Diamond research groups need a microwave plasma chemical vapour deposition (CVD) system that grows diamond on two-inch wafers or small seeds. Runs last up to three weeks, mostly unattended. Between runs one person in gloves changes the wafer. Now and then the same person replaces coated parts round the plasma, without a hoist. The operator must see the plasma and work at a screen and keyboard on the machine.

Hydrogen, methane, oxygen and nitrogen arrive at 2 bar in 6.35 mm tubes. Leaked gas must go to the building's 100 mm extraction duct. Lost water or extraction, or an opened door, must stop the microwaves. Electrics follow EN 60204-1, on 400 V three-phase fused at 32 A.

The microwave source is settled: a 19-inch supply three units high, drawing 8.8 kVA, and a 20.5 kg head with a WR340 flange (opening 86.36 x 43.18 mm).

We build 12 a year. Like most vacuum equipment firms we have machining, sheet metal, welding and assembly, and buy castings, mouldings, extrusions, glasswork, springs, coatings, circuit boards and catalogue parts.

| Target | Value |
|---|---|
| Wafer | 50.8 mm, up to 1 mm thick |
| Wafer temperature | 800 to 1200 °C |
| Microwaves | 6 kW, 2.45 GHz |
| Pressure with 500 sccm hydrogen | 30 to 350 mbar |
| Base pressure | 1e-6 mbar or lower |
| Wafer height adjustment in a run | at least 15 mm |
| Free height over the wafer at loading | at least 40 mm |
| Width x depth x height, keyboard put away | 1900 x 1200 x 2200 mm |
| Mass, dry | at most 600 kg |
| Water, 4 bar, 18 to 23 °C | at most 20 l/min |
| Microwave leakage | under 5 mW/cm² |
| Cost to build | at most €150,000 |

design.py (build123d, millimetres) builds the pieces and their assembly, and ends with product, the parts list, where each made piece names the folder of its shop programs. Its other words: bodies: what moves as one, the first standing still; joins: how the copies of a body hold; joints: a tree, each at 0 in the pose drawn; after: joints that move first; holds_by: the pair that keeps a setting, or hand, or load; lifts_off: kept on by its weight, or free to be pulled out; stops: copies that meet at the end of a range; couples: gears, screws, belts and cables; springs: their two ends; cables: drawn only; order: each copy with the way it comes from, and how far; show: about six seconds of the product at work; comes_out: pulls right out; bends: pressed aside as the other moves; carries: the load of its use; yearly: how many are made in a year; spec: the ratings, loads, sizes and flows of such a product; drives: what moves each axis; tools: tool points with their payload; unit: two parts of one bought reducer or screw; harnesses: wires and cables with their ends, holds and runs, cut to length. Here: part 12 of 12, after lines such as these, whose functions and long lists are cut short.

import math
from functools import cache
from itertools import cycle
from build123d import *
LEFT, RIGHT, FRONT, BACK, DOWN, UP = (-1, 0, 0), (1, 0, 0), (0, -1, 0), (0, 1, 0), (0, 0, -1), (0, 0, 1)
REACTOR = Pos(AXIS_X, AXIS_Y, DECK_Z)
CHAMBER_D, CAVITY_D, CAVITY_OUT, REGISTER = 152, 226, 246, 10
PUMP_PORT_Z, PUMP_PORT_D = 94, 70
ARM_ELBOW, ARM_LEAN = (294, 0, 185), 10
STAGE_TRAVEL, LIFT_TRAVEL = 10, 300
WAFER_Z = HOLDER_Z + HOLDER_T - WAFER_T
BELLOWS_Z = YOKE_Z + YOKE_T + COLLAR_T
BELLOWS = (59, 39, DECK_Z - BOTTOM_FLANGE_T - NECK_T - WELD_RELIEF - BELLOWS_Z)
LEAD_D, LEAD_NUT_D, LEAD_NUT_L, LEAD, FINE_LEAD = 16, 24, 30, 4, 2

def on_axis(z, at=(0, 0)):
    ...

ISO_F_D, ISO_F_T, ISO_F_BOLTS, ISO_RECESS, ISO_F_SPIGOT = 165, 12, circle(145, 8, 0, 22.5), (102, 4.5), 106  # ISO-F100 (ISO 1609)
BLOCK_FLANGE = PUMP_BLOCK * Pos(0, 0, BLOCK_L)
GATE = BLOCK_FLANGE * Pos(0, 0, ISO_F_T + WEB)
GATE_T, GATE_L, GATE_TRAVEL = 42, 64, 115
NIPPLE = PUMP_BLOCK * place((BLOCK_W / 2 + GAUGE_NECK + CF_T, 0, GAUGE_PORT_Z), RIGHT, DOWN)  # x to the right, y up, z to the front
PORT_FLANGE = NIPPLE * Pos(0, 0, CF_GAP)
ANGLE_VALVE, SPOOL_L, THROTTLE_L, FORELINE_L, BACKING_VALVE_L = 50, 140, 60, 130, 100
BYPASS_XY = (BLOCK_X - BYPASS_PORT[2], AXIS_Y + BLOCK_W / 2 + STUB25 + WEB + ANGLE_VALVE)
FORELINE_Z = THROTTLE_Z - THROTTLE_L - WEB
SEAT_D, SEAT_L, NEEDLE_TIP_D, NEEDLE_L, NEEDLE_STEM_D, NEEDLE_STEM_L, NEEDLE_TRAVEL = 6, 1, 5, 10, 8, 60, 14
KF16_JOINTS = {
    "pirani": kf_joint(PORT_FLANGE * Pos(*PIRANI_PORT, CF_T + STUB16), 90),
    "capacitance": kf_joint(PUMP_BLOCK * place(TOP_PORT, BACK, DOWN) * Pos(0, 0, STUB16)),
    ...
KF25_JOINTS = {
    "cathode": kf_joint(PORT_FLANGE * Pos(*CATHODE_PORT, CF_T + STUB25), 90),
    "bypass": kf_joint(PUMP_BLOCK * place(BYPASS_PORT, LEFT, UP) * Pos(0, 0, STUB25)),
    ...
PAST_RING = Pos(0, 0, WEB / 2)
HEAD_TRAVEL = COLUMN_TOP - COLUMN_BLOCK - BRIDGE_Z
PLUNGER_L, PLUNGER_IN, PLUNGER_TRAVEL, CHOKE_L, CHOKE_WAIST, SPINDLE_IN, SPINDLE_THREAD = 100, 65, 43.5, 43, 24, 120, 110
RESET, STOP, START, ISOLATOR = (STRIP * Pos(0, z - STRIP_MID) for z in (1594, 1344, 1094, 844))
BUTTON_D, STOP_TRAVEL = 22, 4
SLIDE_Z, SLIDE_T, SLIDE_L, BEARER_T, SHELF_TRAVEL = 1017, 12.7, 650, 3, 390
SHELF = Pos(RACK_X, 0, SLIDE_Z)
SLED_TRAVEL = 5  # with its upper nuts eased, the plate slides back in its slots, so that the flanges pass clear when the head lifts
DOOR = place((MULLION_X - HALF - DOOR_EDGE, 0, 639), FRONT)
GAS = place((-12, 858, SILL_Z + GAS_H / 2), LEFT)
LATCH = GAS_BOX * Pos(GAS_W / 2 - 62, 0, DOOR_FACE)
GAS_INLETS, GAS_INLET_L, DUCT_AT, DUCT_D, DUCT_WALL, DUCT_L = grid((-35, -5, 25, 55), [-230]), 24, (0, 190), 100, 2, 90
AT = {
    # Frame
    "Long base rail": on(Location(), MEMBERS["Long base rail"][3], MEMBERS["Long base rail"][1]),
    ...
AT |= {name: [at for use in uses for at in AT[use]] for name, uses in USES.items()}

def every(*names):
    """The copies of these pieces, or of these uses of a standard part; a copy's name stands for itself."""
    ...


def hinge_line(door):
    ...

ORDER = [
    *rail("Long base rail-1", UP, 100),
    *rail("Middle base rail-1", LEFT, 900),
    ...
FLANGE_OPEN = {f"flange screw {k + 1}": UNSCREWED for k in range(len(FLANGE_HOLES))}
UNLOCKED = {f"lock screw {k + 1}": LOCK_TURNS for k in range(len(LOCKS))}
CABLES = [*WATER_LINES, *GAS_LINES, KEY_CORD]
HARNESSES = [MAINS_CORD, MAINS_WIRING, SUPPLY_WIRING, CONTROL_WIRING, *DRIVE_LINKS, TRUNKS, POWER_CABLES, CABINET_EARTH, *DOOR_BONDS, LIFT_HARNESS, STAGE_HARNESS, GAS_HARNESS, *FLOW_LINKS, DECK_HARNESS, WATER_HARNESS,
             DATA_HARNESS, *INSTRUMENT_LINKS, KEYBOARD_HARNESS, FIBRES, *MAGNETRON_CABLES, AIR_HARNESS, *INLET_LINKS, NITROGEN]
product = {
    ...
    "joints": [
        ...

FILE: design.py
        {"name": "front door", "type": "hinge", "on": "frame", "moves": "front door", "at": hinge_line(DOOR), "axis": DOWN, "range": [0, 179], "lifts_off": True, "holds_by": "hand"},
        {"name": "gas door", "type": "hinge", "on": "frame", "moves": "gas door", "at": hinge_line(GAS), "axis": DOWN, "range": [0, 179], "lifts_off": True, "holds_by": "hand", "after": {"gas latch": 90}},
        {"name": "gas latch", "type": "hinge", "on": "gas door", "moves": "gas latch", "at": LATCH.position, "axis": LEFT, "range": [0, 90], "holds_by": ["Latch knob-1", "Latch housing-1"]},
        {"name": "keyboard shelf", "type": "slide", "on": "frame", "moves": "shelf", "at": SHELF.position, "axis": BACK, "range": [0, SHELF_TRAVEL]},
        {"name": "pyrometer arm", "type": "hinge", "on": "frame", "moves": "pyrometer arm", "at": (REACTOR * Pos(ARM_ELBOW)).position, "axis": BACK, "range": [-45, 40],
         "holds_by": ["Pyrometer arm link-1", "Pyrometer arm foot-1"]},
        {"name": "isolator", "type": "hinge", "on": "frame", "moves": "isolator knob", "at": ISOLATOR.position, "axis": FRONT, "range": [0, 90], "holds_by": ["Isolator knob-1", "Isolator base-1"]},
        {"name": "emergency stop", "type": "slide", "on": "frame", "moves": "stop button", "at": STOP.position, "axis": BACK, "range": [0, STOP_TRAVEL], "holds_by": ["Stop button-1", "Stop button base-1"]},
    ],
    "stops": [{"joint": joint, "at": at, "between": pair} for joint, at, *pair in [
        ("loading lift", 0, "Bottom flange-1", "Reactor base-1"), ("loading lift", -LIFT_TRAVEL, "Lift arm-1", "Lift stop-1"),
        ("stage height", STAGE_TRAVEL, "Stage yoke-1", every("Upper stage stop")[0]), ("stage height", -STAGE_TRAVEL, "Stage yoke-1", every("Lower stage stop")[0]),
        ("head lift", 0, "Cavity wall-1", "Reactor base-1"), ("head lift", HEAD_TRAVEL, "Upper carriage-1", "Column head-1"),
        ("sliding short", -PLUNGER_TRAVEL, "Short plunger-1", *every("Plunger stop screw")), ("sliding short", PLUNGER_TRAVEL, "Short plunger-1", *every("Plunger stop screw")),
        ("magnetron slide", 0, "Microwave isolator-1", "Switch flange-1"), ("magnetron slide", SLED_TRAVEL, "Magnetron plate-1", "Jack stud-1"),
        ("gate", 0, "Gate valve plate-1", "Gate valve case-1"), ("gate", GATE_TRAVEL, "Gate valve plate-1", "Gate valve case-1"),
        ("throttle", 0, "Throttle needle-1", "Throttle case-1"), ("throttle", NEEDLE_TRAVEL, "Throttle needle-1", "Throttle case-1"),
        ("front door", 0, "Front door-1", "Door magnet-1"),
        ("keyboard shelf", 0, "Inner slide-1", "Outer slide-1"), ("keyboard shelf", SHELF_TRAVEL, "Inner slide-1", "Outer slide-1"),
    ]],
    "couples": [
        {"follows": "lift screw", "drive": "loading lift", "ratio": -360 / LEAD, "between": ["Lift lead screw-1", "Lift nut-1"], "unit": True},
        {"follows": "stage screw", "drive": "stage height", "ratio": -360 / FINE_LEAD, "between": ["Stage lead screw-1", "Stage nut-1"], "unit": True},
        {"follows": "handwheel", "drive": "head lift", "ratio": -360 / LEAD, "between": ["Column lead screw-1", "Column nut-1"], "unit": True},
        {"follows": "sliding short", "drive": "short knob", "ratio": -1.25 / 360, "between": ["Short plunger-1", "Short spindle-1"]},
    ],
    "bends": [["Finger strip-1", "Reactor base-1"], ["Stage finger strip-1", "Stage head-1"]],
    "springs": [{"copy": "Stage bellows-1", "from": ["loader", on_axis(BELLOWS_Z + BELLOWS[2]).position], "to": ["stage", on_axis(BELLOWS_Z).position]}],
    # Screw drives: 2 pi x torque x efficiency / lead, at two thirds of the holding torque; efficiency 0.35 (Tr16x4) and 0.24 (Tr16x2). Gate: bore 40 at 6 bar.
    "drives": [
        {"joint": "loading lift", "by": ["Lift motor case-1", "Lift motor shaft-1"], "rated": 650, "peak": 1000, "speed": 20, "brake": False},
        {"joint": "stage height", "by": ["Stage motor case-1", "Stage motor shaft-1"], "rated": 450, "peak": 670, "speed": 2, "brake": False},
        {"joint": "gate", "by": ["Gate valve case-1", "Gate valve plate-1"], "rated": 700, "peak": 750, "speed": 80, "brake": False},
        {"joint": "throttle", "by": ["Throttle case-1", "Throttle needle-1"], "rated": 100, "peak": 150, "speed": 5, "brake": False},
        {"joint": "turbo rotor", "by": ["Turbopump case-1", "Turbopump rotor-1"], "rated": 0.03, "peak": 0.045, "speed": 360000, "brake": False},
    ],
    "tools": [{"on": "Substrate holder-1", "at": on_axis(WAFER_Z).position, "payload_kg": 0.5}],
    "carries": [{"on": ["Keyboard shelf-1"], "newtons": 100}, {"on": ["Deck-1"], "newtons": 300}],
    "cables": CABLES,
    "harnesses": HARNESSES,

    "order": ORDER,
    "show": [
        {"move": {**FLANGE_OPEN, "front door": 110}, "seconds": 0.8},
        {"move": {**UNLOCKED, "magnetron slide": SLED_TRAVEL}, "seconds": 0.4},
        {"move": {"head lift": HEAD_TRAVEL, "loading lift": -LIFT_TRAVEL}, "seconds": 1.6},
        {"move": {"head lift": 0, "loading lift": 0}, "seconds": 1.6},
        {"move": {**dict.fromkeys(UNLOCKED, 0), "magnetron slide": 0}, "seconds": 0.4},
        {"move": {**dict.fromkeys(FLANGE_OPEN, 0), "front door": 0, "turbo rotor": 1440, "stage height": -STAGE_TRAVEL}, "seconds": 0.8},
        {"move": {"gate": GATE_TRAVEL, "throttle": NEEDLE_TRAVEL - 0.7, "stage height": 8, "short knob": 2880, "stub 2": -1800, "pyrometer arm": -30}, "seconds": 1.5},
    ],
    "spec": {
        "grams": 430000,
        "volts": 400, "watts": 11000, "mbar": 5e-7, "bar": 4, "wafer": 50.8, "range_c": [800, 1200], "rpm": 60000,
        "vacuum": ["Reactor base-1", "Bell jar-1", "Bottom flange-1", "Bellows neck-1", "Stage bellows-1", "Pump block-1", "Block flange-1", "Gauge nipple-1", "Port flange-1", "Bypass spool-1", "Foreline-1", "Backing pipe-1"],
        "wetted": ["Bell jar-1", "Stage tube-1", "Substrate holder-1", "Gas ring-1", "Gas manifold-1"], "meets": ["H2 plasma", "CH4", "O2", "N2"],
        "flows": [
            *[{"of": "water", "bar": 4, "in": AT[name][0].position, "out": AT[name][1].position, "bore": bore} for name, bore in (("Base fitting", 5), ("Lid elbow", 5), ("Stage fitting", 5), ("Probe fitting", 2))],
            {"of": "hydrogen", "bar": 1, "in": (REACTOR * Pos(-CHAMBER_D / 2 - 10, 0, PUMP_PORT_Z)).position, "out": (GATE * Pos(0, 0, GATE_L - 5)).position,
             "open": {"gate": 0}, "shut": {"gate": GATE_TRAVEL}, "bore": 60},
        ],
        "mates": [
            ["Gauge nipple-1", "CF100 flange", NIPPLE.position, FRONT],
            ["KF25 stub-2", "KF25 flange", (KF25_JOINTS["bypass"] * PAST_RING.inverse()).position, BACK],
            ["KF16 stub-2", "KF16 flange", (KF16_JOINTS["capacitance"] * PAST_RING.inverse()).position, UP],
            ["KF25 weld flange-4", "KF25 flange", (*BYPASS_XY, FORELINE_Z - FORELINE_L), DOWN],
            ["Port flange-1", "CF100 flange", PORT_FLANGE.position, BACK],
            ["Block flange-1", "ISO-F100 flange", (BLOCK_FLANGE * Pos(0, 0, ISO_F_T)).position, LEFT],
            ["Gate valve case-1", "ISO-K100 flange", (GATE * Pos(0, 0, GATE_L)).position, LEFT],
            ["Gas inlet-1", "face seal 1/4 male", (AT["Gas inlet"][0] * Pos(0, 0, -GAS_INLET_L)).position, FRONT],
            ["Substrate holder-1", "wafer pocket 50.8"],
            ["Monitor panel-1", "VESA 100"],
            ["Upper blank panel-1", "rack 19"],
        ],
    },
}
